Machine shops that tend a row of machines with one large six-axis robot need to move it from machine to machine. They need a floor track: a seventh axis that carries the robot along the row and stops where its controller asks. The hall is indoors, with a concrete floor, some chips and coolant mist. The robot's cabinet supplies 400 V and 24 V.

The robot's riser stands on four feet, each 185 mm square, with M24 screws on a 490 x 490 mm square and four 12 mm pins on 650 x 816 mm. Its leads are up to 22 mm thick and may not flex tighter than 220 mm radius. If the controller fails, a separate two-channel safety circuit must keep the carriage from striking the track's end hard. After a motor change, the axis zero must be recoverable with a standard gauge.

This is a middle-priced industrial product. The maker is a steel fabricator with machining. The volume pays for simple jigs but no dies or moulds, and long edges must be deburred by hand.

| Target | Value |
|---|---|
| Volume | 40 a year |
| Payload: robot, riser, tool, work | 2,000 kg |
| Robot's emergency-stop tipping moment, any direction | 50 kN m |
| Working travel | at least 6 m |
| Speed; acceleration | 2 m/s; 2 m/s² |
| Share of cycle in motion | up to 15% |
| Robot's seat above floor | at most 400 mm |
| Top of anything else carried | at most 1,050 mm |
| Floor space, robot excluded | 11 x 1.85 m |
| Floor out of level | up to 20 mm |
| Heaviest lift on site | 500 kg |
| Running without hand greasing | 2,000 h |

---

**What the robot does to the track**

Payload and carriage together weigh about 2,600 kg, or 25.5 kN. The emergency stop matters more than the weight. Over beams 900 mm apart, 50 kN m gives 55.6 kN a side. With half the weight, one beam is pressed down with 68 kN and the other is lifted with 43 kN. The guides and feet must therefore hold in both directions.

Acceleration takes 2,600 x 2 = 5.2 kN. I allow 1.2 kN more for the rotor and drag, an estimate still to be tested.

**Main choices**

| Question | Options | Decision |
|---|---|---|
| Guide | Rollers on flat bars; profiled rails with ball blocks | Rails. Rollers need separate sets for load, uplift and side force |
| Drive | Ball screw; belt; rack | Rack. A 63 mm screw 8 m long whirls near 100 rpm, and 2 m/s at 40 mm lead needs 3,000. A belt strained by 0.05% gives 3.5 mm over 7 m |
| Bed | Two 4.5 m sections; three of 3 m | Three. A 4.5 m section weighs about 515 kg, over the lift limit; a 3 m one about 350 kg |
| Deck | Ribbed box; solid plate | 40 mm plate. A box 100 mm deep would put the seat at 409 mm with the feet raised |
| Motor | Lying, on an angle gearbox; upright, coaxial | Upright. It reaches 930 mm and needs no bevel stage |

**A bed that can be milled true**

The beams are HE 120 C, with feet at most 960 mm apart. The rail takes 71 kN, because the rails are 860 mm apart. As one central load on a simple span, this gives 71 x 0.96 / 4 = 17 kN m. With a rail hole taken out, the section modulus is about 190 cm³, so the bending stress is about 90 MPa in S355. The rail's 20 mm offset to the web twists the beam: 71 x 20 / 114 = 12.5 kN bends each flange sideways and adds at most 77 MPa. The 16 mm flange also gives the M14 rail screws their thread. HE 120 A, with its 8 mm flange, would leave 11.5 mm including the rail seat, less than one diameter.

Rolled flanges are not flat enough for rails. Bright bars are welded on as seats and shoulders with 2.5 mm of stock. Each section is stress-relieved, then rail and rack seats are milled in one set-up. Fitted bolts join the sections through lugs reamed with the rail seats in line. Rail joints lie at 3,960 and 5,040 mm, away from the bed joints at 3,000 and 6,000.

Each foot has two M20 jack studs and two M20 anchors, one of each on either side of the web. Nuts above and below the flange level the bed from 6 mm down to 20 mm up. If one foot takes three quarters of the uplift, its anchors see 16 kN each on average, before prying.

**Six blocks under a tipping robot**

Sideways tipping puts (58.1 + 12.75) / 3 = 24 kN on a block. Tipping along the track is worse. The end blocks are 796 mm apart, so each takes 50 / (2 x 0.796) + 4.3 = 36 kN. A diagonal stop combines both effects to about 41 kN on one block, against a rating of 139 kN.

The deck bends between the robot's feet and the rails. A diagonal stop presses one foot down with 50 / (0.49 x √2) + 4.9 = 77 kN, 185 mm from the rail. If half of the deck's 1,000 mm length carries it, about 124 cm³, the stress is 115 MPa. A 25 mm plate would flex four times as much under the robot.

**Thrust at the rack**

The pinion has module 4 and 20 teeth, so its radius is 40 mm. Through 7:1, 2 m/s needs 3,342 rpm; the 5.5 kW motor is rated at 3,350.

- Peak: 55 N m x 7 x 0.97 / 0.04 = 9.3 kN, against 6.4 kN needed.
- Gearbox: 373 N m at that peak, against 400 N m.
- Teeth: 9,300 / (39 x 4) x 2.8 = about 170 MPa at the root, low for hardened steel.
- Heat: 6.4 kN asks 37.7 N m. At 15% motion the RMS torque is 37.7 x √0.15 = 14.6 N m, against 15.7 N m continuous.

The rack runs outside the left beam, where the motor can stand clear of the robot. The pinion travels to 8,185 mm. Seven racks would end at 8,018, so there are eight; the last projects 23 mm past the bed. The gearbox stands on a slotted plate that push screws move to set the mesh. The plate's seat in the deck is milled parallel to the riser seats, so that the teeth bear across their full face.

**Stopping before the end**

At 2 m/s the load carries ½ x 2,600 x 2² = 5.2 kJ. A pair of buffers takes about 0.9 kJ at 36 kN, by estimate, so buffers alone cannot do it. Magnetic switches 1,300 mm before each end make the safety relay cut the drive and drop the brake above 0.8 m/s. Limit switches follow at 140 mm. The 35 N m brake holds 35 x 7 / 0.04 = 6.1 kN at the rack.

The near buffers stand on 430 mm bars. Without the bars and their plate, the cable shelf would run 72 mm past the bed's end.

**Cables and grease**

An energy chain of 250 mm bend radius lies in a trough between the beams. Its moving end sits low on the carriage, far below the top of the loop, so the upper run needs about 1 m to come down. I therefore fix the other end at 3,045 mm, short of mid-travel, and accept a longer chain and a loop that reaches about 0.9 m past the near end. Beyond the fixed end, polyethylene bars carry the upper run.

Servo, brake, encoder and robot leads run uncut from keyed sockets in a box on the bed. A 1.5 l pump feeds the six blocks and a felt pinion that greases the rack.

**Pieces and processes at 40 a year**

| Pieces | Material | Process and what it asks |
|---|---|---|
| Beams, cross members | S355, S235 | Bought cut to length, welded |
| Rail and rack seats | S355, S235 | Sawn bar; stock for milling after stress relief |
| Deck | S355 | Flame-cut, milled; seats finished after welding |
| Risers, mesh plate | S355 | Milled bar and plate |
| Lugs, bearers, arms | mostly S235 | Sawn or laser-cut; plain outlines |
| Trough sides | DX51D | Laser, bent; one part for both sides |
| Shelf, guard, brackets | S235 | Laser, bent |
| Glide bars; bushes | HDPE; 11SMnPb30 | Sawn and milled; turned |
| Rack | C45 | Toothed, induction-hardened, ground |
| Rails, blocks, pinion, gearbox, motor, chain, pump | various | Bought |

**Assembly and service**

1. Lay the controller's leads on the floor, then set the sections over them. Bolt, level and anchor.
2. Lay rails against their shoulders. Set the racks with the lug screws and screw them down, then drill and ream the dowel holes through them.
3. Fit trough, glide bars, base box, ducts and switches.
4. Run on the blocks, add risers and deck, and dowel them once they run free.
5. Fit stops, drive, shelf, terminal box and pump, then chain and leads.

A 700 mm gauge block between a milled face on the bed and one under the deck restores zero at 210 mm.

**Check against the brief**

| Target | Verdict |
|---|---|
| Volume, no dies or moulds | Met; 40 a year from bar, plate and bought units |
| Payload and 50 kN m | Met in rails, beams and deck by the sums above; feet and anchors, with prying, to be worked out, then tested on the customer's slab |
| Travel | Met: 7,100 mm between buffers, 6,800 working |
| Speed | Met: 2 m/s over the middle 2,820 mm, with almost no speed margin; in the last 1,300 mm before each pair of buffers only 0.8 m/s, and the buyer must be asked if that will do |
| Acceleration | Met on calculated thrust; drag to be tested |
| 15% motion | Not shown: the 7% margin rests on the estimated drag, which is to be tested. If rotor and drag take over 1.68 kN, the motor must grow; short moves much above 15% would overheat it |
| Robot's seat | Met: 329 mm, 349 with the feet fully raised |
| Other height | Met: 930 mm, 950 raised |
| Floor space | Met: about 9.9 x 1.65 m |
| Floor level | Met: 26 mm of adjustment |
| Heaviest lift | Met: deck with welded pieces, about 410 kg |
| Greasing | To be tested: 1.5 l gives about 4,280 cycles of 350 mm³, one every 28 minutes; what blocks and rack need must be worked out |
| Robot's feet and pins | Met: 185 mm pads, M24 on 490 x 490 mm, 12 mm pins on 650 x 816 mm |
| Lead bending | Met in the chain, where the leads flex: 250 mm, against 220 |
| 400 V and 24 V | Met: 400 V motor; 24 V brake, pump and switches |
| Over-run | Missed at worst: full thrust for the relay's 100 ms, from 0.8 m/s at a limit switch, leaves the buffers 0.83 + 9.3 x 0.1 - 6.1 x 0.04 = 1.5 kJ, over their 0.9, so these switches must move about 100 mm inward, and the zero position with them, which leaves 6,600 mm of working travel. To be tested: a slipping brake may need 1.3 to 1.4 m, so the buffers may have to take the last 0.4 kJ |
| Zero recovery | To be tested for repeatability |
| Cost | Not costed; needs quotes and shop hours before release |

Three more weak spots stay open. The track has no covers, so chips and coolant mist can reach rack and rails; the buyer must say how much falls there. The controller's leads under the middle section are hard to replace, so a way to pull in new ones must be drawn. Long sheet parts and risers cost hand deburring.

design.py (build123d, millimetres) builds the pieces and their assembly, and ends with product, the parts list, where each made piece names the folder of its shop programs. Its other words: bodies: what moves as one, the first standing still; joins: how the copies of a body hold; joints: a tree, each at 0 in the pose drawn; stops: copies that meet at the end of a range; loops: pins that close a linkage; couples: gears, screws, belts and cables; cables: drawn only; order: each copy with the way it comes from, and how far; show: about six seconds of the product at work; stands: false if it is held, hung or bolted down; mounted: what a wall, door or bench holds; slack: loose by nature, but captive; limp: a chain's hinge; carries: the load of its use; yearly: how many are made in a year; spec: the ratings, loads, sizes and flows of such a product; drives: what moves each axis; tools: tool points with their payload; unit: two parts of one bought reducer or screw. Part 1 of 4:

FILE: design.py
"""Floor track for an industrial robot (seventh axis): 9 m bed, profiled rails, rack drive, energy chain.

x runs across the bed, y along it, z up; the origin is on the floor under the middle of the near end.
"""
import math
from functools import cache

from build123d import *


# ---------------------------------------------------------------- standards
PITCH = {4: 0.7, 5: 0.8, 6: 1, 8: 1.25, 10: 1.5, 12: 1.75, 14: 2, 16: 2, 20: 2.5, 24: 3}
CLEAR = {4: 4.5, 5: 5.5, 6: 6.6, 8: 9, 10: 11, 12: 13.5, 16: 17.5, 20: 22}
CAP_HEAD = {4: 7, 5: 8.5, 6: 10, 8: 13, 10: 16, 12: 18, 14: 21, 16: 24}
SOCKET = {4: 3, 5: 4, 6: 5, 8: 6, 10: 8, 12: 10, 14: 12, 16: 14}
HEX_FLATS = {6: 10, 8: 13, 10: 16, 12: 18, 16: 24, 20: 30}
HEX_HEAD = {8: 5.3, 10: 6.4, 12: 7.5, 16: 10}
NUT_H = {6: 5.2, 12: 10.8, 16: 14.8, 20: 18}
WASHER = {8: (8.4, 16, 1.6), 12: (13, 24, 2.5), 20: (21, 37, 3)}
COUNTERBORE = {10: (18, 11), 12: (20, 19), 16: (26, 17)}
LEAD_IN, PUNCH_HOLE = 0.5, 5

# ---------------------------------------------------------------- bed
SECTION_L, SECTIONS = 3000, 3
BED_L = SECTIONS * SECTION_L
SECTION_Y = [(k + 0.5) * SECTION_L for k in range(SECTIONS)]
SIDES = (1, -1)
BEAM_X, BEAM_Z = 450, 36.5
# Hot-rolled H sections of EN 10365, as height, width, web and flange. The stockholder saws them to length.
HE_120_A, HE_120_B, HE_120_C, ROOT_R = (114, 120, 5, 8), (120, 120, 6.5, 11), (130, 123, 9.5, 16), 12
BEAM_H, FLANGE_W, WEB_T, FLANGE_T = HE_120_C
END_H, END_W, _, END_FLANGE_T = HE_120_B
CROSS_H, _, CROSS_WEB_T, CROSS_FLANGE_T = HE_120_A
WEB_Z, WEB_H = BEAM_Z + FLANGE_T, BEAM_H - 2 * FLANGE_T
BEAM_TOP = CROSS_TOP = BEAM_Z + BEAM_H
END_Z, END_WEB_H = CROSS_TOP - END_H, END_H - 2 * END_FLANGE_T
# The welded section is straightened and stress-relieved; then the rails' seats and shoulders, and the racks' seats, are milled in one set-up.
# A rail's seat and shoulder are bright bars welded along the flange, not a step in it
RAIL_SEAT_W, RAIL_SEAT_T, RAIL_SEAT_X, SEAT_STOCK = 45, 6, 428, 2.5
RAIL_SHOULDER_W, RAIL_SHOULDER_H = 8, 10
RAIL_Z = BEAM_TOP + RAIL_SEAT_T - SEAT_STOCK
CROSS_L = 2 * BEAM_X - FLANGE_W
WEB_PLATE_W, WEB_PLATE_T = (FLANGE_W - WEB_T) / 2, CROSS_WEB_T
ROOT_CLEAR = ROOT_R + 1  # corners of the plates that stand in a beam's channel
CROSS_PITCH, CROSSES = 960, 4
CROSS_Y = [y + (k - (CROSSES - 1) / 2) * CROSS_PITCH for y in SECTION_Y for k in range(CROSSES)]
SPLICE_W, SPLICE_T, SPLICE_SETBACK = 60, 15, 10
SPLICE_HOLE = (35, 68)
SPLICE_FIT, SPLICE_SHANK, SPLICE_BOLT_L = 17, 28, 55

FOOT_Y = (-1390, -480, 480, 1390)  # from the middle of a section
# A foot has a stud and an anchor on each side of the web
# Two nuts clamp the flange on each stud, and level the bed from 6 down to 20 up.
FOOT_W, FOOT_T, FOOT_RIM, FOOT_CRANK_X = 100, 20, 33, 485
JACKS, ANCHORS = [(486, 20), (414, 70)], [(592, 0), (350, 100)]  # y counts toward the middle of the section
JACK_L, JACK_Z, ANCHOR_H = 100, 1, 60

# Rail and block sizes are those of ISO 12090-1, size 55.
RAIL_X, RAIL_W, RAIL_H, RAIL_PITCH = 430, 53, 44, 120
RAIL_HOLE, RAIL_CBORE, RAIL_CBORE_H, RAIL_CAP_H = 16, 23, 20, 5
RAIL_L = 33 * RAIL_PITCH  # the rails bridge the bed's splices, and butt beside a foot
MIDDLE_RAIL_L = BED_L - 2 * RAIL_L
RAIL_FLANK = [(1, 0), (0, 1), (0, 10), (7, 17), (7, 24), (0, 31), (0, 38), (6, RAIL_H)]  # (depth, height)
BLOCK_W, BLOCK_H, BLOCK_GAP, BLOCK_PLAY = 100, 70, 13, 0.05
BLOCK_BODY_L, BLOCK_CAP_L, BLOCK_SEAL_L = 156, 18, 6
BLOCK_L = BLOCK_BODY_L + 2 * (BLOCK_CAP_L + BLOCK_SEAL_L)
BLOCK_HOLES = [(x, y) for x in (-37.5, 37.5) for y in (-47.5, 47.5)]
BLOCK_THREAD, WIPER_THREAD, NIPPLE_Z, NIPPLE_L = 20, 8, 57, 8

# ---------------------------------------------------------------- rack and pinion
MODULE, PRESSURE_ANGLE, BACKLASH, HOB_TIP_R = 4, 20, 0.16, 0.8
TOOTH_PITCH = math.pi * MODULE
RACK_TEETH, RACKS, RACK_Y0 = 80, 8, 981
RACK_L = RACK_TEETH * TOOTH_PITCH
RACK_Y = [RACK_Y0 + (k + 0.5) * RACK_L for k in range(RACKS)]
RACK_W, RACK_H, RACK_END_GAP = 39, 39, 0.2
RACK_BACK_X = -525
RACK_PITCH_X = RACK_BACK_X - RACK_W + MODULE
RACK_HOLE_X = -13  # from the rack's back
RACK_SCREWS, RACK_DOWELS, RACK_DOWEL_IN = (-420, -140, 140, 420), (-465, 465), 16
SEAT_X, SEAT_W, SEAT_T, SEAT_L = -526, 45, 32, 960
SEAT_HOLE_X = RACK_BACK_X + RACK_HOLE_X - SEAT_X
SEAT_STEP_X = RACK_BACK_X + 1 - SEAT_X
SEAT_TOP = BEAM_TOP + SEAT_T
RACK_Z = SEAT_TOP - SEAT_STOCK
LUG_L, LUG_T, LUG_H, LUG_GAP, LUG_SCREWS, LUG_SCREW_Z, LUG_SCREW_L = 80, 15, 40, 2, (-20, 20), 24, 16
LUG_Y = [1330, 2040, 2680, 3330, 3940, 4055, 4670, 5330, 5950, 6065, 6700, 7340, 7960, 8830]
PINION_TEETH, PINION_W, PINION_HUB_D, PINION_H = 20, 42, 64, 57
PINION_R = MODULE * PINION_TEETH / 2
PINION_Z = RACK_Z - 1.5
SHAFT_D, KEY_W, KEY_H, KEY_L, KEYWAY_TO = 40, 12, 8, 45, 23.3  # DIN 6885 key
SHRINK_FIT = 0.04  # the pinion goes on at 150 C and grips with 1000 N m, against 373 at peak; the key only backs it up
END_WASHER_D, END_WASHER_T, WEDGE_WASHER = 54, 8, (13, 19.5, 2)
FELT_TEETH, FELT_W, FELT_BORE, FELT_Z = 18, 35, 12, RACK_Z + 4
FELT_R = MODULE * FELT_TEETH / 2

# ---------------------------------------------------------------- stops
STOP_W, STOP_BASE_L, STOP_BASE_T, STOP_Y0 = 226, 120, 30, 10
STOP_SCREW_X, HEEL_SCREW_Y, STOP_SCREW_Y = 75, 32, 93
HEEL_HOLES, STOP_HOLES = ([(s * STOP_SCREW_X, y) for s in SIDES] for y in (HEEL_SCREW_Y, STOP_SCREW_Y))
CLOSING_WEB_Y, NUT_BAR_W, NUT_BAR_T = 117, 35, 20
UPRIGHT_T, UPRIGHT_H = 20, 148
STOP_FACE = STOP_Y0 + STOP_BASE_L
STOP_TOP = CROSS_TOP + STOP_BASE_T
GUSSET_L, GUSSET_H, GUSSET_T, GUSSET_NOSE = 92, 130, 15, 10
BUFFER_X, BUFFER_Z, BUFFER_D, BUFFER_L, BUFFER_STUD = 65, 296, 70, 70, 38
BAR_D, BAR_L, BAR_THREAD, BAR_DRILLED = 50, 430, 24, 32
BUFFER_PLATE_H, BUFFER_PLATE_T = 94, 20
POST_X, POST_W, POST_T, POST_TOP = 152, 45, 10, 336
MARK_H, MARK_T, MARK_HOLES = 54, 3, [(-12, 30), (12, 30)]
MASTER_W, MASTER_L, MASTER_H, MASTER_TOP, MASTER_SLOPE = 60, 70, 140, 264, 15
# An ISO 3650 gauge block between the milled faces of mastering block and datum lug puts the axis at MASTER_AT.
GAUGE_BLOCK, MASTER_AT, GAUGE_FACE_H, GAUGE_SKIM = 700, 210, 22, 1
GAUGE_FACE_Y = END_W + POST_T + MASTER_L - GAUGE_SKIM
GAUGE_FACE_Z = MASTER_TOP - GAUGE_FACE_H

# ---------------------------------------------------------------- trough and chain
CHAIN_X = -252
TROUGH_W, TROUGH_WALL, TROUGH_T, TROUGH_FOOT, TROUGH_BEND = 204, 78, 2, 36, 3
FLARE_L, FLARE_ANGLE, FLARE_BEND = 22, 20, 12
TROUGH_L, TROUGHS, TROUGH_Y0 = 2920, 3, -770
TROUGH_Y = [TROUGH_Y0 + (k + 0.5) * TROUGH_L for k in range(TROUGHS)]
SLOT_PITCH, SLOT_L, SLOT_W, SLOT_Z = 205, 48, 7, 39
TROUGH_SLOTS = [k * SLOT_PITCH for k in range(-7, 8)]
TROUGH_HOLE_PITCH, TROUGH_HOLE_IN = 60, 30
TROUGH_HOLES = sorted(s * (TROUGH_L / 2 - (k + 0.5) * TROUGH_HOLE_PITCH) for s in SIDES for k in range(TROUGH_L // 2 // TROUGH_HOLE_PITCH))
TROUGH_SCREW_X = TROUGH_W / 2 - TROUGH_HOLE_IN
TROUGH_TIE = (170, 100, 6)  # one under the overhang, and one under each joint
TROUGH_TIE_Y = [TROUGH_Y0 + 5 * TROUGH_HOLE_PITCH] + [TROUGH_Y0 + k * TROUGH_L for k in range(1, TROUGHS)]
TROUGH_TIE_HOLES = [(sx * TROUGH_SCREW_X, sy * TROUGH_HOLE_PITCH / 2) for sx in SIDES for sy in SIDES]
BEARER_X0, BEARER_X1, BEARER_W, BEARER_T = -118, 136, 40, 8  # from the chain's middle
BEARER_Y = [min((t + h for t in TROUGH_Y for h in TROUGH_HOLES), key=lambda y: abs(y - c)) for c in CROSS_Y[:-1]]
TROUGH_Z = CROSS_TOP + BEARER_T
LINK_PITCH, LINK_W, LINK_H, CHEEK_T, LINK_PIN, LINK_PLAY = 67, 194, 64, 8, 24, 0.2
RUNG_W, RUNG_T, RUNG_IN = 26, 7, 4
LINK_SWING = 15.4  # for a bend radius of 250
LINKS, LOOP_LINKS, TRAILING_LINKS, TRAILING_SAG = 83, 14.5, 12, 0.4
CHAIN_Y0, CHAIN_Z0 = 3045, TROUGH_Z + TROUGH_T + LINK_H / 2 + LINK_PLAY  # pin of the fixed end
CHAIN_Y1, CHAIN_Z1 = 385, 360  # pin of the moving end
ANCHOR_SCREW_Y = BEARER_Y[CROSSES]
END_PLATE_T, DRIVER_PLATE_Y = 4, (43, 155)
DRIVER_HOLES = [(x, y) for x in (-86, 86) for y in (112, 140)]
CLAMP_Y = (60, 90)
GLIDE_W, GLIDE_H, GLIDE_MITRE = 25, 25, 60
BUSH_D, BUSH_FLATS, BUSH_HEAD, BUSH_PLAY, GLIDE_GROWTH = 12, 17, 4, 0.2, 11
BUSH_L, GLIDE_HOLE = GLIDE_W + BUSH_PLAY, BUSH_D + BUSH_PLAY
GLIDE_Z = TROUGH_Z + TROUGH_T + LINK_H - GLIDE_H / 2
GLIDE_SHORT, GLIDE_LONG = (3290, 2316), (5608, 2380)  # near end, length

# Each cable's diameter and finish, in its order across the chain.
LEADS = {"earth": (7, "#b5c832 rubber"), "auxiliary": (10, "#8a8d90 rubber"), "brake": (7, "#8a8d90 rubber"), "encoder": (9, "black rubber"),
         "servo": (16, "#f08030 rubber"), "robot power": (22, "#55595e rubber"), "robot signal": (22, "#55595e rubber"),
         "tool": (14, "#55595e rubber"), "bus": (14, "#ece04a rubber")}
LEAD_GAP = 1
LEAD_ROOM = [d + LEAD_GAP for d, _ in LEADS.values()]
LANE = {name: sum(LEAD_ROOM[:k]) + LEAD_ROOM[k] / 2 - sum(LEAD_ROOM) / 2 for k, name in enumerate(LEADS)}

# ---------------------------------------------------------------- electrics on the bed
BASE_BOX_X0, BASE_BOX_Y0, BASE_BOX_W, BASE_BOX_L, BASE_BOX_H, BASE_LID_H = 0, 3130, 380, 600, 90, 10
BOX_WALL, GLAND_L = 1.5, 20
CARRIER_W, CARRIER_T, CARRIER_L, CARRIER_X = 25, 12, 920, (50, 290)
CARRIER_Y = (CROSS_Y[CROSSES] + CROSS_Y[CROSSES + 1]) / 2
CARRIER_Z = CROSS_TOP - CROSS_H + CROSS_FLANGE_T
BASE_BOX_Z = CARRIER_Z + CARRIER_T
BASE_BOX_SCREWS = (50, 550)
BASE_LID_SCREWS = [(x, y) for x in (12, BASE_BOX_W - 12) for y in (12, BASE_BOX_L - 12)]
# Servo, brake, encoder and the robot's leads run screened and uncut to a socket each; only 24 V and earth lie on terminals
ENTRY_Z, LOW_ENTRY_Z, EARTH_ENTRY_Y, THIN_LEAD = 42, 15, 140, 6
ENTRY_Y = {name: 452 - 34 * k for k, name in enumerate(LEADS)}
SIDE_SOCKETS = {"control": (85, 28), "brake": (485, 22), "encoder": (521, 26), "servo": (569, 44)}  # y, diameter
END_SOCKETS = {"robot power": (85, 100), "robot signal": (195, 100), "tool": (285, 60), "bus": (346, 26)}  # x, length or diameter
BASE_SOCKET_L, BASE_SOCKET_H = 28, 44
TERMINALS_AT, TERMINALS_L, TERMINALS_W = (215, 85), 300, 50
TERMINAL_X = {"bed": 85, "auxiliary": 115, "earth": 135}
SWITCH_ENTRY = {"near limit": (357, LOW_ENTRY_Z), "near slow": (335, LOW_ENTRY_Z), "far limit": (335, 65), "far slow": (357, 65)}  # x, z
# The controller's leads, 22 thick at most, are laid on the floor before the middle section is set down over them
DUCT_X, DUCT_W, DUCT_H, DUCT_T = 255, 45, 15, 2
DUCT_PAD, DUCT_PAD_T = 30, 8  # tapped, under the duct and the earth lead
DUCT_Z = CROSS_TOP + DUCT_PAD_T
DUCT_JOINT_Y, DUCT_SHORT, DUCT_LONG = 2 * SECTION_L, 2200, 2800
SWITCH_BAR_L, SWITCH_BAR_T, SWITCH_BAR_H, SWITCH_BAR_WALL, SWITCH_BAR_R, SWITCH_BAR_SLIT = 750, 10, 30, 2, 3, 12  # C-rail, not magnetic
SWITCH_BAR_Y, SWITCH_Z, SWITCH_NUT = (770, 8320), 155, (24, 16, 4)
SWITCH_L, SWITCH_W, SWITCH_H, SWITCH_NOSE, SWITCH_HOLES, SWITCH_RECESS = 145, 15, 26, (35, 8), (10, 50), 2
LIMIT_Y = (950, 8500)
SLOW_BAR_Y = (2460, 7500)  # on the inner edge of the right beam
LIMIT_LEAD, SLOW_LEAD = 140, 1300  # how far before the buffers the limit and the slow-down switches trip

# ---------------------------------------------------------------- carriage; its y sizes count from the deck's middle
DECK_Y, DECK_L, DECK_T, DECK_X0, DECK_X1 = 1175, 1000, 40, -755, 535
DECK_CORNER, DECK_FAR_CORNER, DECK_CHAMFER = 20, 80, 1.5
RISER_W, RISER_T, RISER_SHOULDER, RISER_SEAT, RISER_SEAT_W = 120, 45, 4, 1, 122
RISER_SHIFT = (BLOCK_W - RISER_W) / 2  # from its rail; the blocks lie against a shoulder on its left
BLOCK_TOP = RAIL_Z + BLOCK_H
DECK_Z = BLOCK_TOP + RISER_T - RISER_SEAT
DECK_TOP = DECK_Z + DECK_T
BLOCK_PITCH = (DECK_L - BLOCK_L) / 2
BLOCK_Y = (-BLOCK_PITCH, 0, BLOCK_PITCH)
GAP_Y = (-BLOCK_PITCH / 2, BLOCK_PITCH / 2)
BLOCK_SCREWS = [(RAIL_X + x, b + y) for b in BLOCK_Y for x, y in BLOCK_HOLES]
RISER_DOWELS, RISER_DOWEL_IN = [(RAIL_X, -290), (RAIL_X, 290)], 20
GREASE_HOLE, GREASE_LINE = 14, 4
# Each magnet passes 18 straight above its switches, with only air between
MAGNET_L, MAGNET_H, MAGNET_HOLES = 60, 50, (-20, 20)
MAGNET_TOP = BLOCK_TOP - RISER_SHOULDER
MAGNET_POST_H = DECK_Z - MAGNET_TOP
LIMIT_X, SLOW_X = (BEAM_X + s * (FLANGE_W / 2 + SWITCH_BAR_T + SWITCH_W / 2) for s in SIDES)
GROOVE_Y, GROOVE_W, GROOVE_X = -465, 10, (-130, 470)
NOTCH_X, NOTCH_W, NOTCH_L, NOTCH_H, NOTCH_R = (124, 418), 24, 16, 27, 6
NOTCH_HOLES = [(x, NOTCH_L / 2 - DECK_L / 2) for x in NOTCH_X]
# The robot's riser stands with a leg on each pad and straddles the distributor between them
# The pads are welded into their seats; after stress relief they are ground together, and the pin holes are reamed through pad and deck.
PAD_T, PAD_STOCK, PAD, PAD_AT = 5.5, 6, 185, 245
PAD_SEAT, PAD_SEAT_MARGIN, PAD_SEAT_R = 0.5, 3, 11  # milled in one plane, so that little is left to grind
SMALL_PAD, SMALL_PAD_AT = (80, 95), (325, 408)
PADS = [(sx * PAD_AT, sy * PAD_AT) for sx in SIDES for sy in SIDES]
SMALL_PADS = [(sx * SMALL_PAD_AT[0], sy * SMALL_PAD_AT[1]) for sx in SIDES for sy in SIDES]
ROBOT_THREAD, ROBOT_CLEAR, ROBOT_PIN = 24, 26, 12
STRIKER_W, STRIKER_H, STRIKER_T = 85, 72, 25
STRIKERS = [(-55, -1), (55, -1), (225, -1), (-55, 1), (55, 1)]
STROKE = BED_L - STOP_FACE - BUFFER_L - (DECK_Y + DECK_L / 2 + STRIKER_T)
LIMIT_MAGNETS = [(LIMIT_X, y - DECK_Y - travel) for y, travel in zip(LIMIT_Y, (LIMIT_LEAD, STROKE - LIMIT_LEAD))]
SLOW_MAGNET_Y = 250
SLOW_Y = [DECK_Y + SLOW_MAGNET_Y + travel for travel in (SLOW_LEAD, STROKE - SLOW_LEAD)]
DATUM_W, DATUM_L, DATUM_H = 25, 40, DECK_Z - GAUGE_FACE_Z
DATUM_Y = GAUGE_FACE_Y + GAUGE_BLOCK - MASTER_AT - DECK_Y

DRIVE_X, DRIVE_Y, DRIVE_BORE = RACK_PITCH_X - PINION_R, -90, 120
MESH_W, MESH_L, MESH_T, MESH_SLOT = 146, 220, 22, (19.5, 13.5)
MESH_SEAT, MESH_SEAT_MARGIN = 2, 4
MESH_SEAT_SIZE = (MESH_W + MESH_SLOT[0] - MESH_SLOT[1] + 2 * MESH_SEAT_MARGIN, MESH_L + 2 * MESH_SEAT_MARGIN)
MESH_SCREWS = [(x, y) for x in (-48, 48) for y in (-90, 90)]
SPIGOT_D, SPIGOT_L = 100, 18
GEARBOX_SCREWS = [(x, y) for x in (-50, 50) for y in (-50, 50)]
PUSH_X, PUSH_W, PUSH_L, PUSH_H, PUSH_Z = -705, 30, 130, 25, 12
PUSH_SCREWS, PUSH_FIXINGS, PUSH_SCREW_L = (-48, 48), (-20, 20), 55
FELT_X, FELT_Y, FELT_WINDOW = RACK_PITCH_X - FELT_R, 100, 90
HOLDER_L, HOLDER_W, HOLDER_T, HOLDER_SCREWS, HOLDER_SLOT = 160, 96, 10, (-62, 62), (16, 10)  # it covers the window
GUARD_X, GUARD_Y, GUARD_H, GUARD_T, GUARD_LIP, GUARD_GAP = -654, (-160, 165), 123, 2, 22, 6
STRIP_X, STRIP_T, STRIP_H = -546, 6, 45
GUARD_SCREWS = [(GUARD_X - 13, y) for y in (-120, 135)]
AXLE_D, AXLE_PLAY, AXLE_TAIL, AXLE_BORE, AXLE_THREAD, AXLE_PORT = 20, 0.1, 4, 5, 8, 3
AXLE_L = DECK_TOP - FELT_Z - FELT_W - 0.5
CLIP_GROOVE, CLIP_T, CLIP_PLAY = 9, 1.1, 0.05  # DIN 6799

RATIO, MOTOR_WATTS, MOTOR_PEAK, EFFICIENCY = 7, 5500, 55, 0.97
GEARBOX_Z = DECK_TOP - MESH_SEAT + MESH_T
GEARBOX_W, GEARBOX_H, GEARBOX_LID_W, GEARBOX_TOP = 130, 118, 146, 278
SUN_D, PLANET_D, GEAR_Z = 18, 45, (76, 106)  # pitch circles
MOTOR_Z = GEARBOX_Z + GEARBOX_TOP
MOTOR_W, MOTOR_FLANGE, MOTOR_FLANGE_T, MOTOR_SPIGOT, MOTOR_SHAFT = 156, 160, 18, 130, 32
MOTOR_SHIELD_H, MOTOR_BODY_TOP, MOTOR_CAP_H, MOTOR_H = 65, 263, 15, 308
MOTOR_SCREWS = [(165 / 2 * math.cos(math.radians(a)), 165 / 2 * math.sin(math.radians(a))) for a in (45, 135, 225, 315)]
MOTOR_SOCKETS = {"servo": (-25, 240), "brake": (14, 42)}  # x, z
PLUGS = {"servo": (34, 18), "brake": (22, 16), "encoder": (20, 46)}  # diameter, reach
PLUG_DROP, PLUG_NOSE = 1.4, 10
ENCODER_SOCKET_Z, SOCKET_L = 293, 14

SHELF_T, SHELF_BEND, SHELF_H = 5, 5, 50
SHELF_Y0, SHELF_Y1, SHELF_LIP_X = -797, -205, (-770, -362)
SHELF_OUTLINE = [(SHELF_LIP_X[1], -760), (-150, -760), (-150, -465), (-640, -465), (-640, SHELF_Y1), (SHELF_LIP_X[0], SHELF_Y1)]
ARM_X0, ARM_W, ARM_T, ARM_Y0 = -760, 120, 6, SHELF_Y0 + SHELF_T + SHELF_BEND
WALL_X, WALL_T, WALL_FOOT, WALL_Z = DECK_X0, 3, 63, SHELF_T + ARM_T
WALL_HOLE, WALL_HOLE_AT = 14, (-655, 33)  # for the auxiliary lead
SHELF_SCREWS, ARM_SCREWS = [(x, -484) for x in (-190, -420, -590)], [(-722, y) for y in (-404, -230)]
HANGER_W, HANGER_T, HANGER_L, HANGER_DROP, HANGER_Y = 30, 10, 245, 8, (-370, 186)
BOX_Y0, BOX_Z, BOX_D, BOX_L, BOX_H, BOX_LID = -392, 52, 210, 600, 250, 45
BOX_X0 = DECK_X0 - HANGER_T - BOX_D
BOX_SCREW_Z = (40, BOX_H - 40)
BOX_SCREWS = [(y - BOX_Y0, z) for y in HANGER_Y for z in BOX_SCREW_Z]  # through its back, from inside
BOX_GLANDS = {"auxiliary": (BOX_D - 32, 55), "pump": (BOX_D - 32, 110)}
BOX_LID_SCREWS = [(y, z) for y in (12, BOX_L - 12) for z in (12, BOX_H - 12)]
BOX_RIB_T, BOX_RIB_H, BOX_RIB_PITCH = 5, 6, 20  # ribs on both ends, beside the lid's seam
BOX_EYE_D, BOX_EYE_Z = 16, (62, BOX_H - 62)
BRACKET_X, BRACKET_Y, BRACKET_L, BRACKET_H, BRACKET_T = -635, -330, 218, 198, 5
WING_FOOT, WING_TOP, WING_UPRIGHT = 80, 32, 40
WINDOW, WINDOW_Z = (120, 78, 6), 60
PUMP_FIXINGS = [(-75, 176), (75, 176)]
PUMP_HOLES = [(y - math.copysign(inward, y), z - down) for y, z in PUMP_FIXINGS for inward in (0, 18) for down in (0, 20, 40)]
BRACKET_FOOT_T, BRACKET_FOOT_HOLES = 8, [(x, y) for x in (30, 62) for y in (-82, 82)]
PUMP_OFFSET, PUMP_Z, PUMP_BASE_H, TANK_D, TANK_H = 90, 398, 112, 168, 82
PRIMARY_AT, PRIMARY_SIZE, PRIMARY_HOLES = (-520, -330), (40, 120, 35), (-52, 52)
PRIMARY_PORTS = [14 * k - 35 for k in range(6)]
SECONDARY_AT, SECONDARY_SIZE, SECONDARY_HOLES = (285, -55), (170, 56, 30), [(-77, -19), (77, -19)]
SECONDARY_PORTS = [-62, -42, -22, -2]
DRIP_X, DRIP_Y, DRIP_T, DRIP_R, DROP_Y, DROP_HOLE = (50, 375), (-100, 70), 3, 20, 20, 8
COUPLING_AT = (500, 75)
EARTH_AT, EARTH_LUG_T, TOOTHED_WASHER = (-540, -440), 1.5, (6.4, 11, 0.7)

X, Y, Z = Vector(1, 0, 0), Vector(0, 1, 0), Vector(0, 0, 1)
ON_FLOOR = (Align.CENTER, Align.CENTER, Align.MIN)


# ================================================================ features
def block(x0, x1, y0, y1, z0, z1, mode=Mode.ADD):
    with Locations(((x0 + x1) / 2, (y0 + y1) / 2, (z0 + z1) / 2)):
        Box(abs(x1 - x0), abs(y1 - y0), abs(z1 - z0), mode=mode)


def rod(d, start, way, length, mode=Mode.ADD):
    with Locations(Plane(start, z_dir=way)):
        Cylinder(d / 2, length, align=ON_FLOOR, mode=mode)


def bores(d, starts, way, length):
    with Locations(*[Plane(p, z_dir=way) for p in starts]):
        Cylinder(d / 2, length, align=ON_FLOOR, mode=Mode.SUBTRACT)


def holes(d, points, top, depth):
    bores(d, [(x, y, top) for x, y in points], -Z, depth)


def blind_threads(size, starts, way, thread, drilled):
    """Tapped holes with the core hole and its drill point beyond the thread."""
    core = tap_drill(size)
    bores(size, starts, way, thread)
    bores(core, starts, way, drilled)
    with Locations(*[Plane(Vector(p) + way * drilled, z_dir=way) for p in starts]):
        Cone(core / 2, 0, drill_point(core), align=ON_FLOOR, mode=Mode.SUBTRACT)


def dowel_seats(d, points, floor):
    """Holes from above with a shoulder that keeps the dowel from dropping through; a punch reaches it from below."""
    with Locations(*[(x, y, floor) for x, y in points]):
        CounterSinkHole(PUNCH_HOLE / 2, d / 2, counter_sink_angle=118)


def tap_drill(size):
    return {8: 6.8, 12: 10.2}.get(size, size - PITCH[size])


def drill_point(d, angle=118):
    return d / 2 / math.tan(math.radians(angle / 2))


def outline(points, plane=Plane.XY, radius=0):
    """A sketch of a closed polygon that faces the way its plane does."""
    if sum(a[0] * b[1] - a[1] * b[0] for a, b in zip(points, points[1:] + points[:1])) < 0:
        points = points[::-1]
    with BuildSketch(plane) as sketch:
        Polygon(*points, align=None)
        if radius:
            fillet(sketch.vertices(), radius)
    return sketch.sketch


def turned(points, mode=Mode.ADD):
    """Revolves (radius, z) points about z."""
    revolve(outline(points, Plane.XZ), Axis.Z, mode=mode)


def cut_square(width, corner, z):
    h, c = width / 2, width / 2 - corner
    return outline([(h, -c), (h, c), (c, h), (-c, h), (-h, c), (-h, -c), (-c, -h), (c, -h)], Plane.XY.offset(z))


def gear_sketch(teeth, backlash):
    """Involute teeth; the first points along +x."""
    pitch_r = MODULE * teeth / 2
    base_r, root_r, tip_r = pitch_r * math.cos(math.radians(PRESSURE_ANGLE)), pitch_r - 1.25 * MODULE, pitch_r + MODULE

    def involute(r):
        return math.tan(math.acos(base_r / r)) - math.acos(base_r / r)

    def half(r):
        return (TOOTH_PITCH / 2 - backlash) / (2 * pitch_r) + involute(pitch_r) - involute(r)

    def fillet_point(s):
        """Where the hob's rounded corner cuts while its centre stands s to the side of the line of centres."""
        corner = TOOTH_PITCH / 4 - 1.25 * MODULE * math.tan(math.radians(PRESSURE_ANGLE)) + backlash / 2
        centre, lean = corner - HOB_TIP_R * math.tan(math.radians(45 - PRESSURE_ANGLE / 2)), math.atan2(s, 1.25 * MODULE - HOB_TIP_R)
        x, y = s + HOB_TIP_R * math.sin(lean), root_r + HOB_TIP_R * (1 - math.cos(lean))
        return math.hypot(x, y), math.pi / teeth - math.atan2(x, y) + (s - centre) / pitch_r

    def polar(r, a):
        return r * math.cos(a), r * math.sin(a)

    flank = [(r, half(r)) for r in [base_r + (tip_r - base_r) * (k / 5) ** 1.5 for k in range(6)]]
    foot = [fillet_point(math.sqrt(base_r ** 2 - root_r ** 2) * k / 6) for k in range(5)] + flank[:1]
    step = 2 * math.pi / teeth
    with BuildSketch() as sketch:
        with BuildLine():
            for a in [k * step for k in range(teeth)]:
                for side in SIDES:
                    for curve in (foot, flank):
                        Spline(*[polar(r, a + side * angle) for r, angle in curve])
                ThreePointArc(polar(tip_r, a - half(tip_r)), polar(tip_r, a), polar(tip_r, a + half(tip_r)))
                ThreePointArc(polar(root_r, a + foot[0][1]), polar(root_r, a + step / 2), polar(root_r, a + step - foot[0][1]))
        make_face()
    return sketch.sketch


def rail_sketch(play=0):
    flank = [(RAIL_W / 2 - depth + play, z + play * (z == RAIL_H)) for depth, z in RAIL_FLANK]
    return outline(flank + [(-x, z) for x, z in flank[::-1]], Plane.XZ)


# ================================================================ bed
def at_feet(points):
    """The points of all four feet of a beam, from the middle of its section."""
    return [(x, foot - math.copysign(y, foot)) for foot in FOOT_Y for x, y in points]


JACK_HOLES = [(x - BEAM_X, y) for x, y in at_feet(JACKS)]


def rail_holes(length):
    return [(k + 0.5) * RAIL_PITCH - length / 2 for k in range(length // RAIL_PITCH)]


def h_sketch(section, plane):
    """A rolled section with its root radii; it stands on the plane's origin."""
    height, width, web, flange = section
    with BuildSketch(plane) as sketch:
        Rectangle(width, height, align=(Align.CENTER, Align.MIN))
        with Locations(*[(s * (width + web) / 2, height / 2) for s in SIDES]):
            RectangleRounded(width, height - 2 * flange, ROOT_R, mode=Mode.SUBTRACT)
    return sketch.sketch


def make_beam():
    """The jacks' holes come from the stockholder's saw-drill line. The rail's threads are cut through the rail seat, in the welded section."""
    with BuildPart() as beam:
        extrude(h_sketch(HE_120_C, Plane.XZ), SECTION_L / 2, both=True)
        holes(CLEAR[20], JACK_HOLES, FLANGE_T, FLANGE_T)
        holes(14, [(RAIL_X - BEAM_X, y) for y in rail_holes(SECTION_L)], BEAM_H, FLANGE_T + ROOT_R)
    return beam.part


def make_rail_seat():
    with BuildPart() as seat:
        Box(RAIL_SEAT_W, SECTION_L, RAIL_SEAT_T - SEAT_STOCK, align=ON_FLOOR)
        holes(14, [(RAIL_X - RAIL_SEAT_X, y) for y in rail_holes(SECTION_L)], RAIL_SEAT_T, RAIL_SEAT_T)
    return seat.part


def make_rail_shoulder():
    """Its milled face lies on x = 0."""
    with BuildPart() as shoulder:
        Box(RAIL_SHOULDER_W - SEAT_STOCK, SECTION_L, RAIL_SHOULDER_H, align=(Align.MIN, Align.CENTER, Align.MIN))
    return shoulder.part


def make_cross_member():
    with BuildPart() as member:
        extrude(h_sketch(HE_120_A, Plane.YZ), CROSS_L / 2, both=True)
    return member.part


def make_end_beam():
    """The stop's four holes come from the stockholder's saw-drill line."""
    with BuildPart() as beam:
        extrude(h_sketch(HE_120_B, Plane.YZ.shift_origin((0, END_W / 2, 0))), CROSS_L / 2, both=True)
        holes(CLEAR[16], STOP_HOLES, END_H, END_FLANGE_T)
        holes(12, HEEL_HOLES, END_H, END_FLANGE_T)
    return beam.part


def make_tapped_bar():
    with BuildPart() as bar:
        block(-STOP_W / 2, STOP_W / 2, STOP_SCREW_Y - NUT_BAR_W / 2, STOP_SCREW_Y + NUT_BAR_W / 2, 0, NUT_BAR_T)
        holes(16, STOP_HOLES, NUT_BAR_T, NUT_BAR_T)
    return bar.part


def channel_sketch(width):
    """A plate that fills a beam's channel, from the web outward."""
    with BuildSketch() as sketch:
        Rectangle(width, WEB_H, align=(Align.MIN, Align.MIN))
        fillet(sketch.vertices().group_by(Axis.X)[0], ROOT_CLEAR)
    return sketch.sketch


def make_web_plate():
    """Carries a cross member's web on to the beam's web."""
    with BuildPart() as plate:
        extrude(channel_sketch(WEB_PLATE_W), WEB_PLATE_T / 2, both=True)
    return plate.part


def make_closing_web():
    with BuildPart() as web:
        block(1 - CROSS_L / 2, CROSS_L / 2 - 1, 0, END_WEB_H, 0, WEB_PLATE_T)
    return web.part


def make_splice_lug():
    with BuildPart() as lug:
        extrude(channel_sketch(SPLICE_W), SPLICE_T / 2, both=True)
        holes(SPLICE_FIT, [SPLICE_HOLE], SPLICE_T / 2, SPLICE_T)
    return lug.part


def make_foot_plate():
    """Its inner end is cranked to bring that anchor out beside the cross member; half of the plates lie upside down."""
    (outer, _), (inner, y), h = *ANCHORS, FOOT_W / 2
    with BuildPart() as foot:
        extrude(outline([(FOOT_CRANK_X, -h), (outer + FOOT_RIM, -h), (outer + FOOT_RIM, h), (FOOT_CRANK_X, h), (inner + FOOT_RIM, y + FOOT_RIM),
                         (inner - FOOT_RIM, y + FOOT_RIM), (inner - FOOT_RIM, y - FOOT_RIM)], radius=3), FOOT_T)
        holes(CLEAR[20], ANCHORS, FOOT_T, FOOT_T)
        holes(20, JACKS, FOOT_T, FOOT_T)
    return foot.part


def make_rack_seat():
    with BuildPart() as seat:
        Box(SEAT_W, SEAT_L, SEAT_T, align=ON_FLOOR)
        block(-SEAT_W / 2, SEAT_STEP_X, -SEAT_L / 2, SEAT_L / 2, SEAT_T - SEAT_STOCK, SEAT_T, Mode.SUBTRACT)
        holes(10, [(SEAT_HOLE_X, y) for y in RACK_SCREWS], SEAT_T, SEAT_T)
        dowel_seats(8, [(SEAT_HOLE_X, y) for y in RACK_DOWELS], SEAT_T - SEAT_STOCK - RACK_DOWEL_IN)
    return seat.part


def make_rack_lug():
    with BuildPart() as lug:
        block(0, LUG_T, -LUG_L / 2, LUG_L / 2, 0, LUG_H)
        bores(12, [(0, y, LUG_SCREW_Z) for y in LUG_SCREWS], X, LUG_T)
    return lug.part


def make_rack():
    """Its back lies on x = 0, and each end is half a tooth gap."""
    pitch_x, slope = MODULE - RACK_W, math.tan(math.radians(PRESSURE_ANGLE))
    root, mouth = TOOTH_PITCH / 4 - 1.25 * MODULE * slope, TOOTH_PITCH / 4 + 1.25 * MODULE * slope
    with BuildSketch() as gap:
        Polygon((1.25 * MODULE, -root), (1.25 * MODULE, root), (-1.25 * MODULE, mouth), (-1.25 * MODULE, -mouth), align=None)
        fillet(gap.vertices().group_by(Axis.X)[-1], HOB_TIP_R)
    with BuildPart() as rack:
        block(-RACK_W, 0, RACK_END_GAP - RACK_L / 2, RACK_L / 2 - RACK_END_GAP, 0, RACK_H)
        with BuildSketch():
            with Locations(*[(pitch_x, k * TOOTH_PITCH - RACK_L / 2) for k in range(RACK_TEETH + 1)]):
                add(gap.sketch)
        extrude(amount=RACK_H, mode=Mode.SUBTRACT)
        with Locations(*[(RACK_HOLE_X, y, RACK_H) for y in RACK_SCREWS]):
            CounterBoreHole(CLEAR[10] / 2, COUNTERBORE[10][0] / 2, COUNTERBORE[10][1])
        holes(8, [(RACK_HOLE_X, y) for y in RACK_DOWELS], RACK_H, RACK_H)
    return rack.part


# ================================================================ stops
def make_stop_base():
    with BuildPart() as base:
        block(-STOP_W / 2, STOP_W / 2, STOP_Y0, STOP_FACE, 0, STOP_BASE_T)
        for size, points in ((16, STOP_HOLES), (12, HEEL_HOLES)):
            with Locations(*[(x, y, STOP_BASE_T) for x, y in points]):
                CounterBoreHole(CLEAR[size] / 2, COUNTERBORE[16][0] / 2, COUNTERBORE[16][1])
    return base.part


def make_stop_upright():
    with BuildPart() as upright:
        with BuildSketch() as face:
            Rectangle(STOP_W, UPRIGHT_H, align=(Align.CENTER, Align.MIN))
            fillet(face.vertices().group_by(Axis.Y)[-1], 8)
        extrude(amount=UPRIGHT_T)
        holes(CLEAR[12], [(s * BUFFER_X, BUFFER_Z - STOP_TOP) for s in SIDES], UPRIGHT_T, UPRIGHT_T)
    return upright.part


def make_stop_gusset():
    with BuildPart() as gusset:
        extrude(outline([(0, 0), (0, GUSSET_H), (-GUSSET_NOSE, GUSSET_H), (-GUSSET_L, GUSSET_NOSE), (-GUSSET_L, 0)]), GUSSET_T)
    return gusset.part


def make_distance_bar():
    with BuildPart() as bar:
        Cylinder(BAR_D / 2, BAR_L, align=ON_FLOOR)
        chamfer(bar.edges().filter_by(GeomType.CIRCLE), 1)
        blind_threads(12, [(0, 0, 0)], Z, BAR_THREAD, BAR_DRILLED)
        blind_threads(12, [(0, 0, BAR_L)], -Z, BAR_THREAD, BAR_DRILLED)
    return bar.part


def make_buffer_plate():
    with BuildPart() as plate:
        with BuildSketch():
            RectangleRounded(STOP_W, BUFFER_PLATE_H, 8)
        extrude(amount=BUFFER_PLATE_T)
        holes(CLEAR[12], [(s * BUFFER_X, 0) for s in SIDES], BUFFER_PLATE_T, BUFFER_PLATE_T)
    return plate.part


def make_mastering_post():
    with BuildPart() as post:
        block(-POST_W / 2, POST_W / 2, 0, POST_T, END_Z - POST_TOP, 0)
        bores(5, [(x, 0, z - MARK_H) for x, z in MARK_HOLES], Y, POST_T)
    return post.part


def make_mastering_plate():
    with BuildPart() as plate:
        with BuildSketch():
            RectangleRounded(POST_W, MARK_H, 1.5, align=(Align.CENTER, Align.MIN))
        extrude(amount=MARK_T)
        holes(CLEAR[5], MARK_HOLES, MARK_T, MARK_T)
    return plate.part


def make_mastering_block():
    """Its top rises to z = 0 at the far side, where its milled face looks at the datum lug under the deck."""
    fall = MASTER_L * math.tan(math.radians(MASTER_SLOPE))
    with BuildPart() as body:
        extrude(outline([(0, -MASTER_H), (MASTER_L, -MASTER_H), (MASTER_L, 0), (0, -fall)], Plane.YZ), MASTER_W / 2, both=True)
        block(-MASTER_W / 2, MASTER_W / 2, MASTER_L - GAUGE_SKIM, MASTER_L, -GAUGE_FACE_H, 0, Mode.SUBTRACT)
    return body.part


# ================================================================ trough and electrics on the bed
def make_trough_side():
    """The wall's outer face lies on x = 0, and the foot points to -x."""
    t, lean = TROUGH_T, math.radians(FLARE_ANGLE)
    outer_knee, inner_knee = (0, TROUGH_WALL), (-t, TROUGH_WALL + t * math.tan(lean / 2))
    x, z = FLARE_L * math.sin(lean), TROUGH_WALL + FLARE_L * math.cos(lean)
    with BuildPart() as side:
        with BuildSketch(Plane.XZ) as section:
            Polygon((-TROUGH_FOOT, 0), (0, 0), outer_knee, (x, z), (x - t * math.cos(lean), z + t * math.sin(lean)), inner_knee,
                    (-t, t), (-TROUGH_FOOT, t), align=None)
            for inside, outside, radius in (((-t, t), (0, 0), TROUGH_BEND), (outer_knee, inner_knee, FLARE_BEND)):
                fillet(section.vertices().sort_by_distance(inside)[0], radius)
                fillet(section.vertices().sort_by_distance(outside)[0], radius + t)
        extrude(amount=TROUGH_L / 2, both=True)
        with BuildSketch(Plane.YZ):
            with Locations(*[(y, SLOT_Z) for y in TROUGH_SLOTS]):
                SlotOverall(SLOT_L, SLOT_W, rotation=90)
        extrude(amount=-t, mode=Mode.SUBTRACT)
        holes(CLEAR[6], [(-TROUGH_HOLE_IN, y) for y in TROUGH_HOLES], t, t)
    return side.part


def make_trough_bearer():
    with BuildPart() as bearer:
        block(BEARER_X0, BEARER_X1, -BEARER_W / 2, BEARER_W / 2, 0, BEARER_T)
        holes(6, [(s * TROUGH_SCREW_X, 0) for s in SIDES], BEARER_T, BEARER_T)
    return bearer.part


def make_trough_tie():
    with BuildPart() as tie:
        Box(*TROUGH_TIE, align=ON_FLOOR)
        holes(6, TROUGH_TIE_HOLES, TROUGH_TIE[2], TROUGH_TIE[2])
    return tie.part


def glide_screws(start, length):
    return [t + y - start for t in TROUGH_Y for y in TROUGH_SLOTS if 0 < t + y - start < length]


def glide_bar(start, length, fixed, mitre=0):
    """fixed: which of its bushes stands in a round hole."""
    h, slots = GLIDE_H / 2, glide_screws(start, length)
    ramp = h * math.tan(math.radians(mitre))
    with BuildPart() as bar:
        extrude(outline([(-ramp, -h), (length, -h), (length, h), (ramp, h)], Plane.YZ), GLIDE_W / 2, both=True)
        bores(GLIDE_HOLE, [(-GLIDE_W / 2, slots.pop(fixed), 0)], X, GLIDE_W)
        with BuildSketch(Plane.YZ):
            with Locations(*[(y, 0) for y in slots]):
                SlotCenterToCenter(2 * GLIDE_GROWTH, GLIDE_HOLE)
        extrude(amount=GLIDE_W / 2, both=True, mode=Mode.SUBTRACT)
    return bar.part


def make_short_glide_bar():
    """Its mitred end leads the chain's upper run on."""
    return glide_bar(*GLIDE_SHORT, -1, GLIDE_MITRE)


def make_long_glide_bar():
    return glide_bar(*GLIDE_LONG, 0)


def make_glide_bush():
    """It stands on the trough's wall at z = 0."""
    r = BUSH_D / 2
    with BuildPart() as bush:
        turned([(0, 0), (r - LEAD_IN, 0), (r, LEAD_IN), (r, BUSH_L), (0, BUSH_L)])
        hexagon(BUSH_FLATS, BUSH_L, BUSH_L + BUSH_HEAD)
        bores(6, [(0, 0, 0)], Z, BUSH_L + BUSH_HEAD)
    return bush.part


def duct_screws(length):
    return [y for y in CROSS_Y if y < length]


def duct(length):
    with BuildPart() as channel:
        block(0, length, -DUCT_W / 2, DUCT_W / 2, 0, DUCT_H)
        block(0, length, DUCT_T - DUCT_W / 2, DUCT_W / 2 - DUCT_T, DUCT_T, DUCT_H, Mode.SUBTRACT)
        holes(CLEAR[6], [(x, 0) for x in duct_screws(length)], DUCT_T, DUCT_T)
    return channel.part


def make_short_duct():
    return duct(DUCT_SHORT)


def make_long_duct():
    return duct(DUCT_LONG)


def make_duct_pad():
    with BuildPart() as pad:
        Box(DUCT_PAD, DUCT_PAD, DUCT_PAD_T, align=ON_FLOOR)
        holes(6, [(0, 0)], DUCT_PAD_T, DUCT_PAD_T)
    return pad.part

def make_box_carrier():
    with BuildPart() as carrier:
        Box(CARRIER_W, CARRIER_L, CARRIER_T, align=ON_FLOOR)
        holes(6, [(0, BASE_BOX_Y0 + y - CARRIER_Y) for y in BASE_BOX_SCREWS], CARRIER_T, CARRIER_T)
    return carrier.part


def make_switch_bar():
    """A slit tube with its back on x = 0; the switch is set along it."""
    t, end = SWITCH_BAR_WALL, SWITCH_BAR_L / 2
    with BuildPart() as bar:
        with BuildSketch(Plane.XZ), Locations((SWITCH_BAR_T / 2, 0)):
            RectangleRounded(SWITCH_BAR_T, SWITCH_BAR_H, SWITCH_BAR_R)
            RectangleRounded(SWITCH_BAR_T - 2 * t, SWITCH_BAR_H - 2 * t, SWITCH_BAR_R - t, mode=Mode.SUBTRACT)
        extrude(amount=end, both=True)
        block(t, SWITCH_BAR_T, -end, end, -SWITCH_BAR_SLIT / 2, SWITCH_BAR_SLIT / 2, Mode.SUBTRACT)
    return bar.part


# ================================================================ carriage
def both_sides(points):
    return [(s * x, s * y) for s in SIDES for x, y in points]


def shifted(points, x, y):
    return [(x + px, y + py) for px, py in points]


MESH_THREADS = shifted(MESH_SCREWS, DRIVE_X, DRIVE_Y)
DECK_THREADS = {
    ROBOT_THREAD: PADS,
    10: [(PUSH_X, DRIVE_Y + y) for y in PUSH_FIXINGS],
}
DECK_SHORT_THREADS = {
    8: SHELF_SCREWS + ARM_SCREWS + shifted(BRACKET_FOOT_HOLES, BRACKET_X, BRACKET_Y) + [(FELT_X + x, FELT_Y) for x in HOLDER_SCREWS] + [COUPLING_AT],
    6: shifted([(0, y) for y in PRIMARY_HOLES], *PRIMARY_AT) + shifted(SECONDARY_HOLES, *SECONDARY_AT) + [EARTH_AT],
}
SHORT_THREAD, BLIND_DRILLED = 18, 23
GREASE_HOLES = [(-RAIL_X, y) for y in GAP_Y]
DROP_HOLES = [(SECONDARY_AT[0] + x, DROP_Y) for x in SECONDARY_PORTS]
POST_HOLES = [(x, y + hole) for x, y in LIMIT_MAGNETS for hole in MAGNET_HOLES]
RISER_SEAT_X = [s * RAIL_X + RISER_SHIFT for s in SIDES]
PAD_SEATS = [([side + 2 * PAD_SEAT_MARGIN for side in size], points) for size, points in (((PAD, PAD), PADS), (SMALL_PAD, SMALL_PADS))]


def deck_corners():
    x0, x1, h, c, far = DECK_X0, DECK_X1, DECK_L / 2, DECK_CORNER, DECK_FAR_CORNER
    return [(x0, -h), (x1 - c, -h), (x1, c - h), (x1, h - c), (x1 - c, h), (x0 + far, h), (x0, h - far)]


def deck_sketch():
    with BuildSketch() as sketch:
        Polygon(*deck_corners(), align=None)
        with Locations((DRIVE_X, DRIVE_Y)):
            Circle(DRIVE_BORE / 2, mode=Mode.SUBTRACT)
        with Locations((FELT_X, FELT_Y)):
            Circle(FELT_WINDOW / 2, mode=Mode.SUBTRACT)
    return sketch.sketch


def make_deck():
    front = -DECK_L / 2
    with BuildPart() as deck:
        extrude(deck_sketch(), DECK_T)
        chamfer([edge for face in deck.faces().filter_by(Plane.XY) for edge in face.outer_wire().edges()], DECK_CHAMFER)
        for x in RISER_SEAT_X:
            block(x - RISER_SEAT_W / 2, x + RISER_SEAT_W / 2, front, -front, 0, RISER_SEAT, Mode.SUBTRACT)
        with BuildSketch(Plane.XY.offset(DECK_T)):  # seats for the pads
            for size, points in PAD_SEATS:
                with Locations(*points):
                    RectangleRounded(*size, PAD_SEAT_R)
        extrude(amount=-PAD_SEAT, mode=Mode.SUBTRACT)
        with BuildSketch(Plane.XY.offset(DECK_T)):  # seat for the mesh plate
            with Locations((DRIVE_X, DRIVE_Y)):
                RectangleRounded(*MESH_SEAT_SIZE, PAD_SEAT_R)
        extrude(amount=-MESH_SEAT, mode=Mode.SUBTRACT)
        with BuildSketch(Plane.XY.offset(DECK_T)):  # groove for the grease line
            with Locations((sum(GROOVE_X) / 2, GROOVE_Y)):
                SlotCenterToCenter(GROOVE_X[1] - GROOVE_X[0], GROOVE_W)
            with Locations(*[(x, front) for x in NOTCH_X]):
                Rectangle(GROOVE_W, 2 * (GROOVE_Y - front))
        extrude(amount=-GROOVE_W, mode=Mode.SUBTRACT)
        with BuildSketch():  # notches for line fittings
            with Locations(*[(x, front) for x in NOTCH_X]):
                RectangleRounded(NOTCH_W, 2 * NOTCH_L, NOTCH_R)
        extrude(amount=NOTCH_H, mode=Mode.SUBTRACT)
        holes(DROP_HOLE, NOTCH_HOLES, DECK_T, DECK_T)
        with Locations(*[(x, y, DECK_T) for x, y in both_sides(BLOCK_SCREWS)]):
            CounterBoreHole(CLEAR[12] / 2, COUNTERBORE[12][0] / 2, COUNTERBORE[12][1])
        holes(10, both_sides(RISER_DOWELS), DECK_T, DECK_T)
        holes(ROBOT_PIN, SMALL_PADS, DECK_T, DECK_T)
        holes(GREASE_HOLE, GREASE_HOLES, DECK_T, DECK_T)
        holes(DROP_HOLE, DROP_HOLES, DECK_T, DECK_T)
        holes(12, MESH_THREADS, DECK_T, DECK_T)
        for size, points in DECK_THREADS.items():
            holes(size, points, DECK_T, DECK_T)
        for size, points in DECK_SHORT_THREADS.items():
            holes(tap_drill(size), points, DECK_T, DECK_T)
            holes(size, points, DECK_T, SHORT_THREAD)
        blind_threads(6, [(x, y, 0) for x, y in GUARD_SCREWS + POST_HOLES], Z, SHORT_THREAD, BLIND_DRILLED)
    return deck.part


RISER_MAGNET_HOLES = [(SLOW_X - RAIL_X, SLOW_MAGNET_Y + y) for y in MAGNET_HOLES]


def make_riser():
    """Its origin is on the middle block's top."""
    left, h = RISER_SHIFT - RISER_W / 2, DECK_L / 2
    with BuildPart() as riser:
        block(left, left + RISER_W, -h, h, 0, RISER_T)
        block(left, -BLOCK_W / 2, -h, h, -RISER_SHOULDER, 0)
        holes(CLEAR[12], shifted(BLOCK_SCREWS, -RAIL_X, 0), RISER_T, RISER_T)
        dowel_seats(10, shifted(RISER_DOWELS, -RAIL_X, 0), RISER_T - RISER_SEAT - RISER_DOWEL_IN)
        holes(GREASE_HOLE, [(0, y) for y in GAP_Y], RISER_T, RISER_T)
        blind_threads(6, [(x, y, -RISER_SHOULDER) for x, y in RISER_MAGNET_HOLES], Z, SHORT_THREAD, BLIND_DRILLED)
    return riser.part


def make_magnet_post():
    with BuildPart() as post:
        Box(SWITCH_W, MAGNET_L, MAGNET_POST_H, align=ON_FLOOR)
        holes(CLEAR[6], [(0, y) for y in MAGNET_HOLES], MAGNET_POST_H, MAGNET_POST_H)
    return post.part


def make_datum_lug():
    """Its milled face lies on y = 0."""
    with BuildPart() as lug:
        block(-DATUM_W / 2, DATUM_W / 2, -GAUGE_SKIM, DATUM_L - GAUGE_SKIM, 0, DATUM_H)
        block(-DATUM_W / 2, DATUM_W / 2, -GAUGE_SKIM, 0, 0, GAUGE_FACE_H, Mode.SUBTRACT)
    return lug.part


def make_robot_pad():
    with BuildPart() as pad:
        with BuildSketch():
            RectangleRounded(PAD, PAD, 2)
            Circle(ROBOT_CLEAR / 2, mode=Mode.SUBTRACT)
        extrude(amount=PAD_T)
    return pad.part


def make_locating_pad():
    with BuildPart() as pad:
        with BuildSketch():
            RectangleRounded(*SMALL_PAD, 2)
        extrude(amount=PAD_T)
        holes(ROBOT_PIN, [(0, 0)], PAD_T, PAD_T)
    return pad.part


def make_striker():
    with BuildPart() as striker:
        with BuildSketch() as face:
            Rectangle(STRIKER_W, STRIKER_H, align=(Align.CENTER, Align.MAX))
            fillet(face.vertices().group_by(Axis.Y)[0], 14)
        extrude(amount=STRIKER_T)
    return striker.part


def make_mesh_plate():
    """Carries the gearbox; its slots let the pinion be set into the rack."""
    with BuildPart() as plate:
        Box(MESH_W, MESH_L, MESH_T, align=ON_FLOOR)
        with Locations((0, 0, MESH_T)):
            CounterSinkHole(SPIGOT_D / 2, SPIGOT_D / 2 + LEAD_IN, counter_sink_angle=90)
        with BuildSketch():
            with Locations(*MESH_SCREWS):
                SlotOverall(*MESH_SLOT)
        extrude(amount=MESH_T, mode=Mode.SUBTRACT)
        holes(CLEAR[10], GEARBOX_SCREWS, MESH_T, MESH_T)
        bores(COUNTERBORE[10][0], [(x, y, 0) for x, y in GEARBOX_SCREWS], Z, COUNTERBORE[10][1])
    return plate.part


def make_push_block():
    with BuildPart() as push:
        Box(PUSH_W, PUSH_L, PUSH_H, align=ON_FLOOR)
        holes(CLEAR[10], [(0, y) for y in PUSH_FIXINGS], PUSH_H, PUSH_H)
        bores(10, [(-PUSH_W / 2, y, PUSH_Z) for y in PUSH_SCREWS], X, PUSH_W)
    return push.part


def make_pinion():
    r, hub = (SHAFT_D - SHRINK_FIT) / 2, PINION_HUB_D / 2
    with BuildPart() as pinion:
        extrude(gear_sketch(PINION_TEETH, BACKLASH), PINION_W)
        turned([(0, PINION_W), (hub + 1, PINION_W), (hub, PINION_W + 1), (hub, PINION_H - 1), (hub - 1, PINION_H), (0, PINION_H)])
        turned([(0, 0), (r + 1, 0), (r, 1), (r, PINION_H - 1), (r + 1, PINION_H), (0, PINION_H)], Mode.SUBTRACT)
        block(0, KEYWAY_TO, -KEY_W / 2, KEY_W / 2, 0, PINION_H, Mode.SUBTRACT)
    return pinion.part


def make_end_washer():
    with BuildPart() as disc:
        Cylinder(END_WASHER_D / 2, END_WASHER_T, align=ON_FLOOR)
        chamfer(disc.edges().sort_by(Axis.Z)[0], 1)
        holes(CLEAR[12], [(0, 0)], END_WASHER_T, END_WASHER_T)
    return disc.part


def make_felt_holder():
    with BuildPart() as holder:
        with BuildSketch():
            RectangleRounded(HOLDER_L, HOLDER_W, 3)
            with Locations(*[(x, 0) for x in HOLDER_SCREWS]):
                SlotOverall(*HOLDER_SLOT, mode=Mode.SUBTRACT)
        extrude(amount=HOLDER_T)
        holes(12, [(0, 0)], HOLDER_T, HOLDER_T)
    return holder.part


GUARD_CORNER = 2 * GUARD_T  # outside radius of its bends
GUARD_FLOOR_X = SEAT_X - SEAT_W / 2 - GUARD_GAP
GUARD_FLOOR_Y = (GUARD_Y[0] + GUARD_CORNER + GUARD_T, GUARD_Y[1] - GUARD_CORNER - GUARD_T)


def guard_edge():
    """The free edge of an end wall from the bottom up, as (x, z): round the rack's seat and the rack, to the guard strip."""
    teeth, strip = RACK_BACK_X - RACK_W - GUARD_GAP, STRIP_X - GUARD_GAP / 2
    under, over = RACK_Z - GUARD_GAP - DECK_Z, RACK_Z + RACK_H + GUARD_GAP - DECK_Z
    return [(GUARD_FLOOR_X, GUARD_CORNER - GUARD_H), (GUARD_FLOOR_X, under), (teeth, under), (teeth, over), (strip, over), (strip, -GUARD_CORNER)]
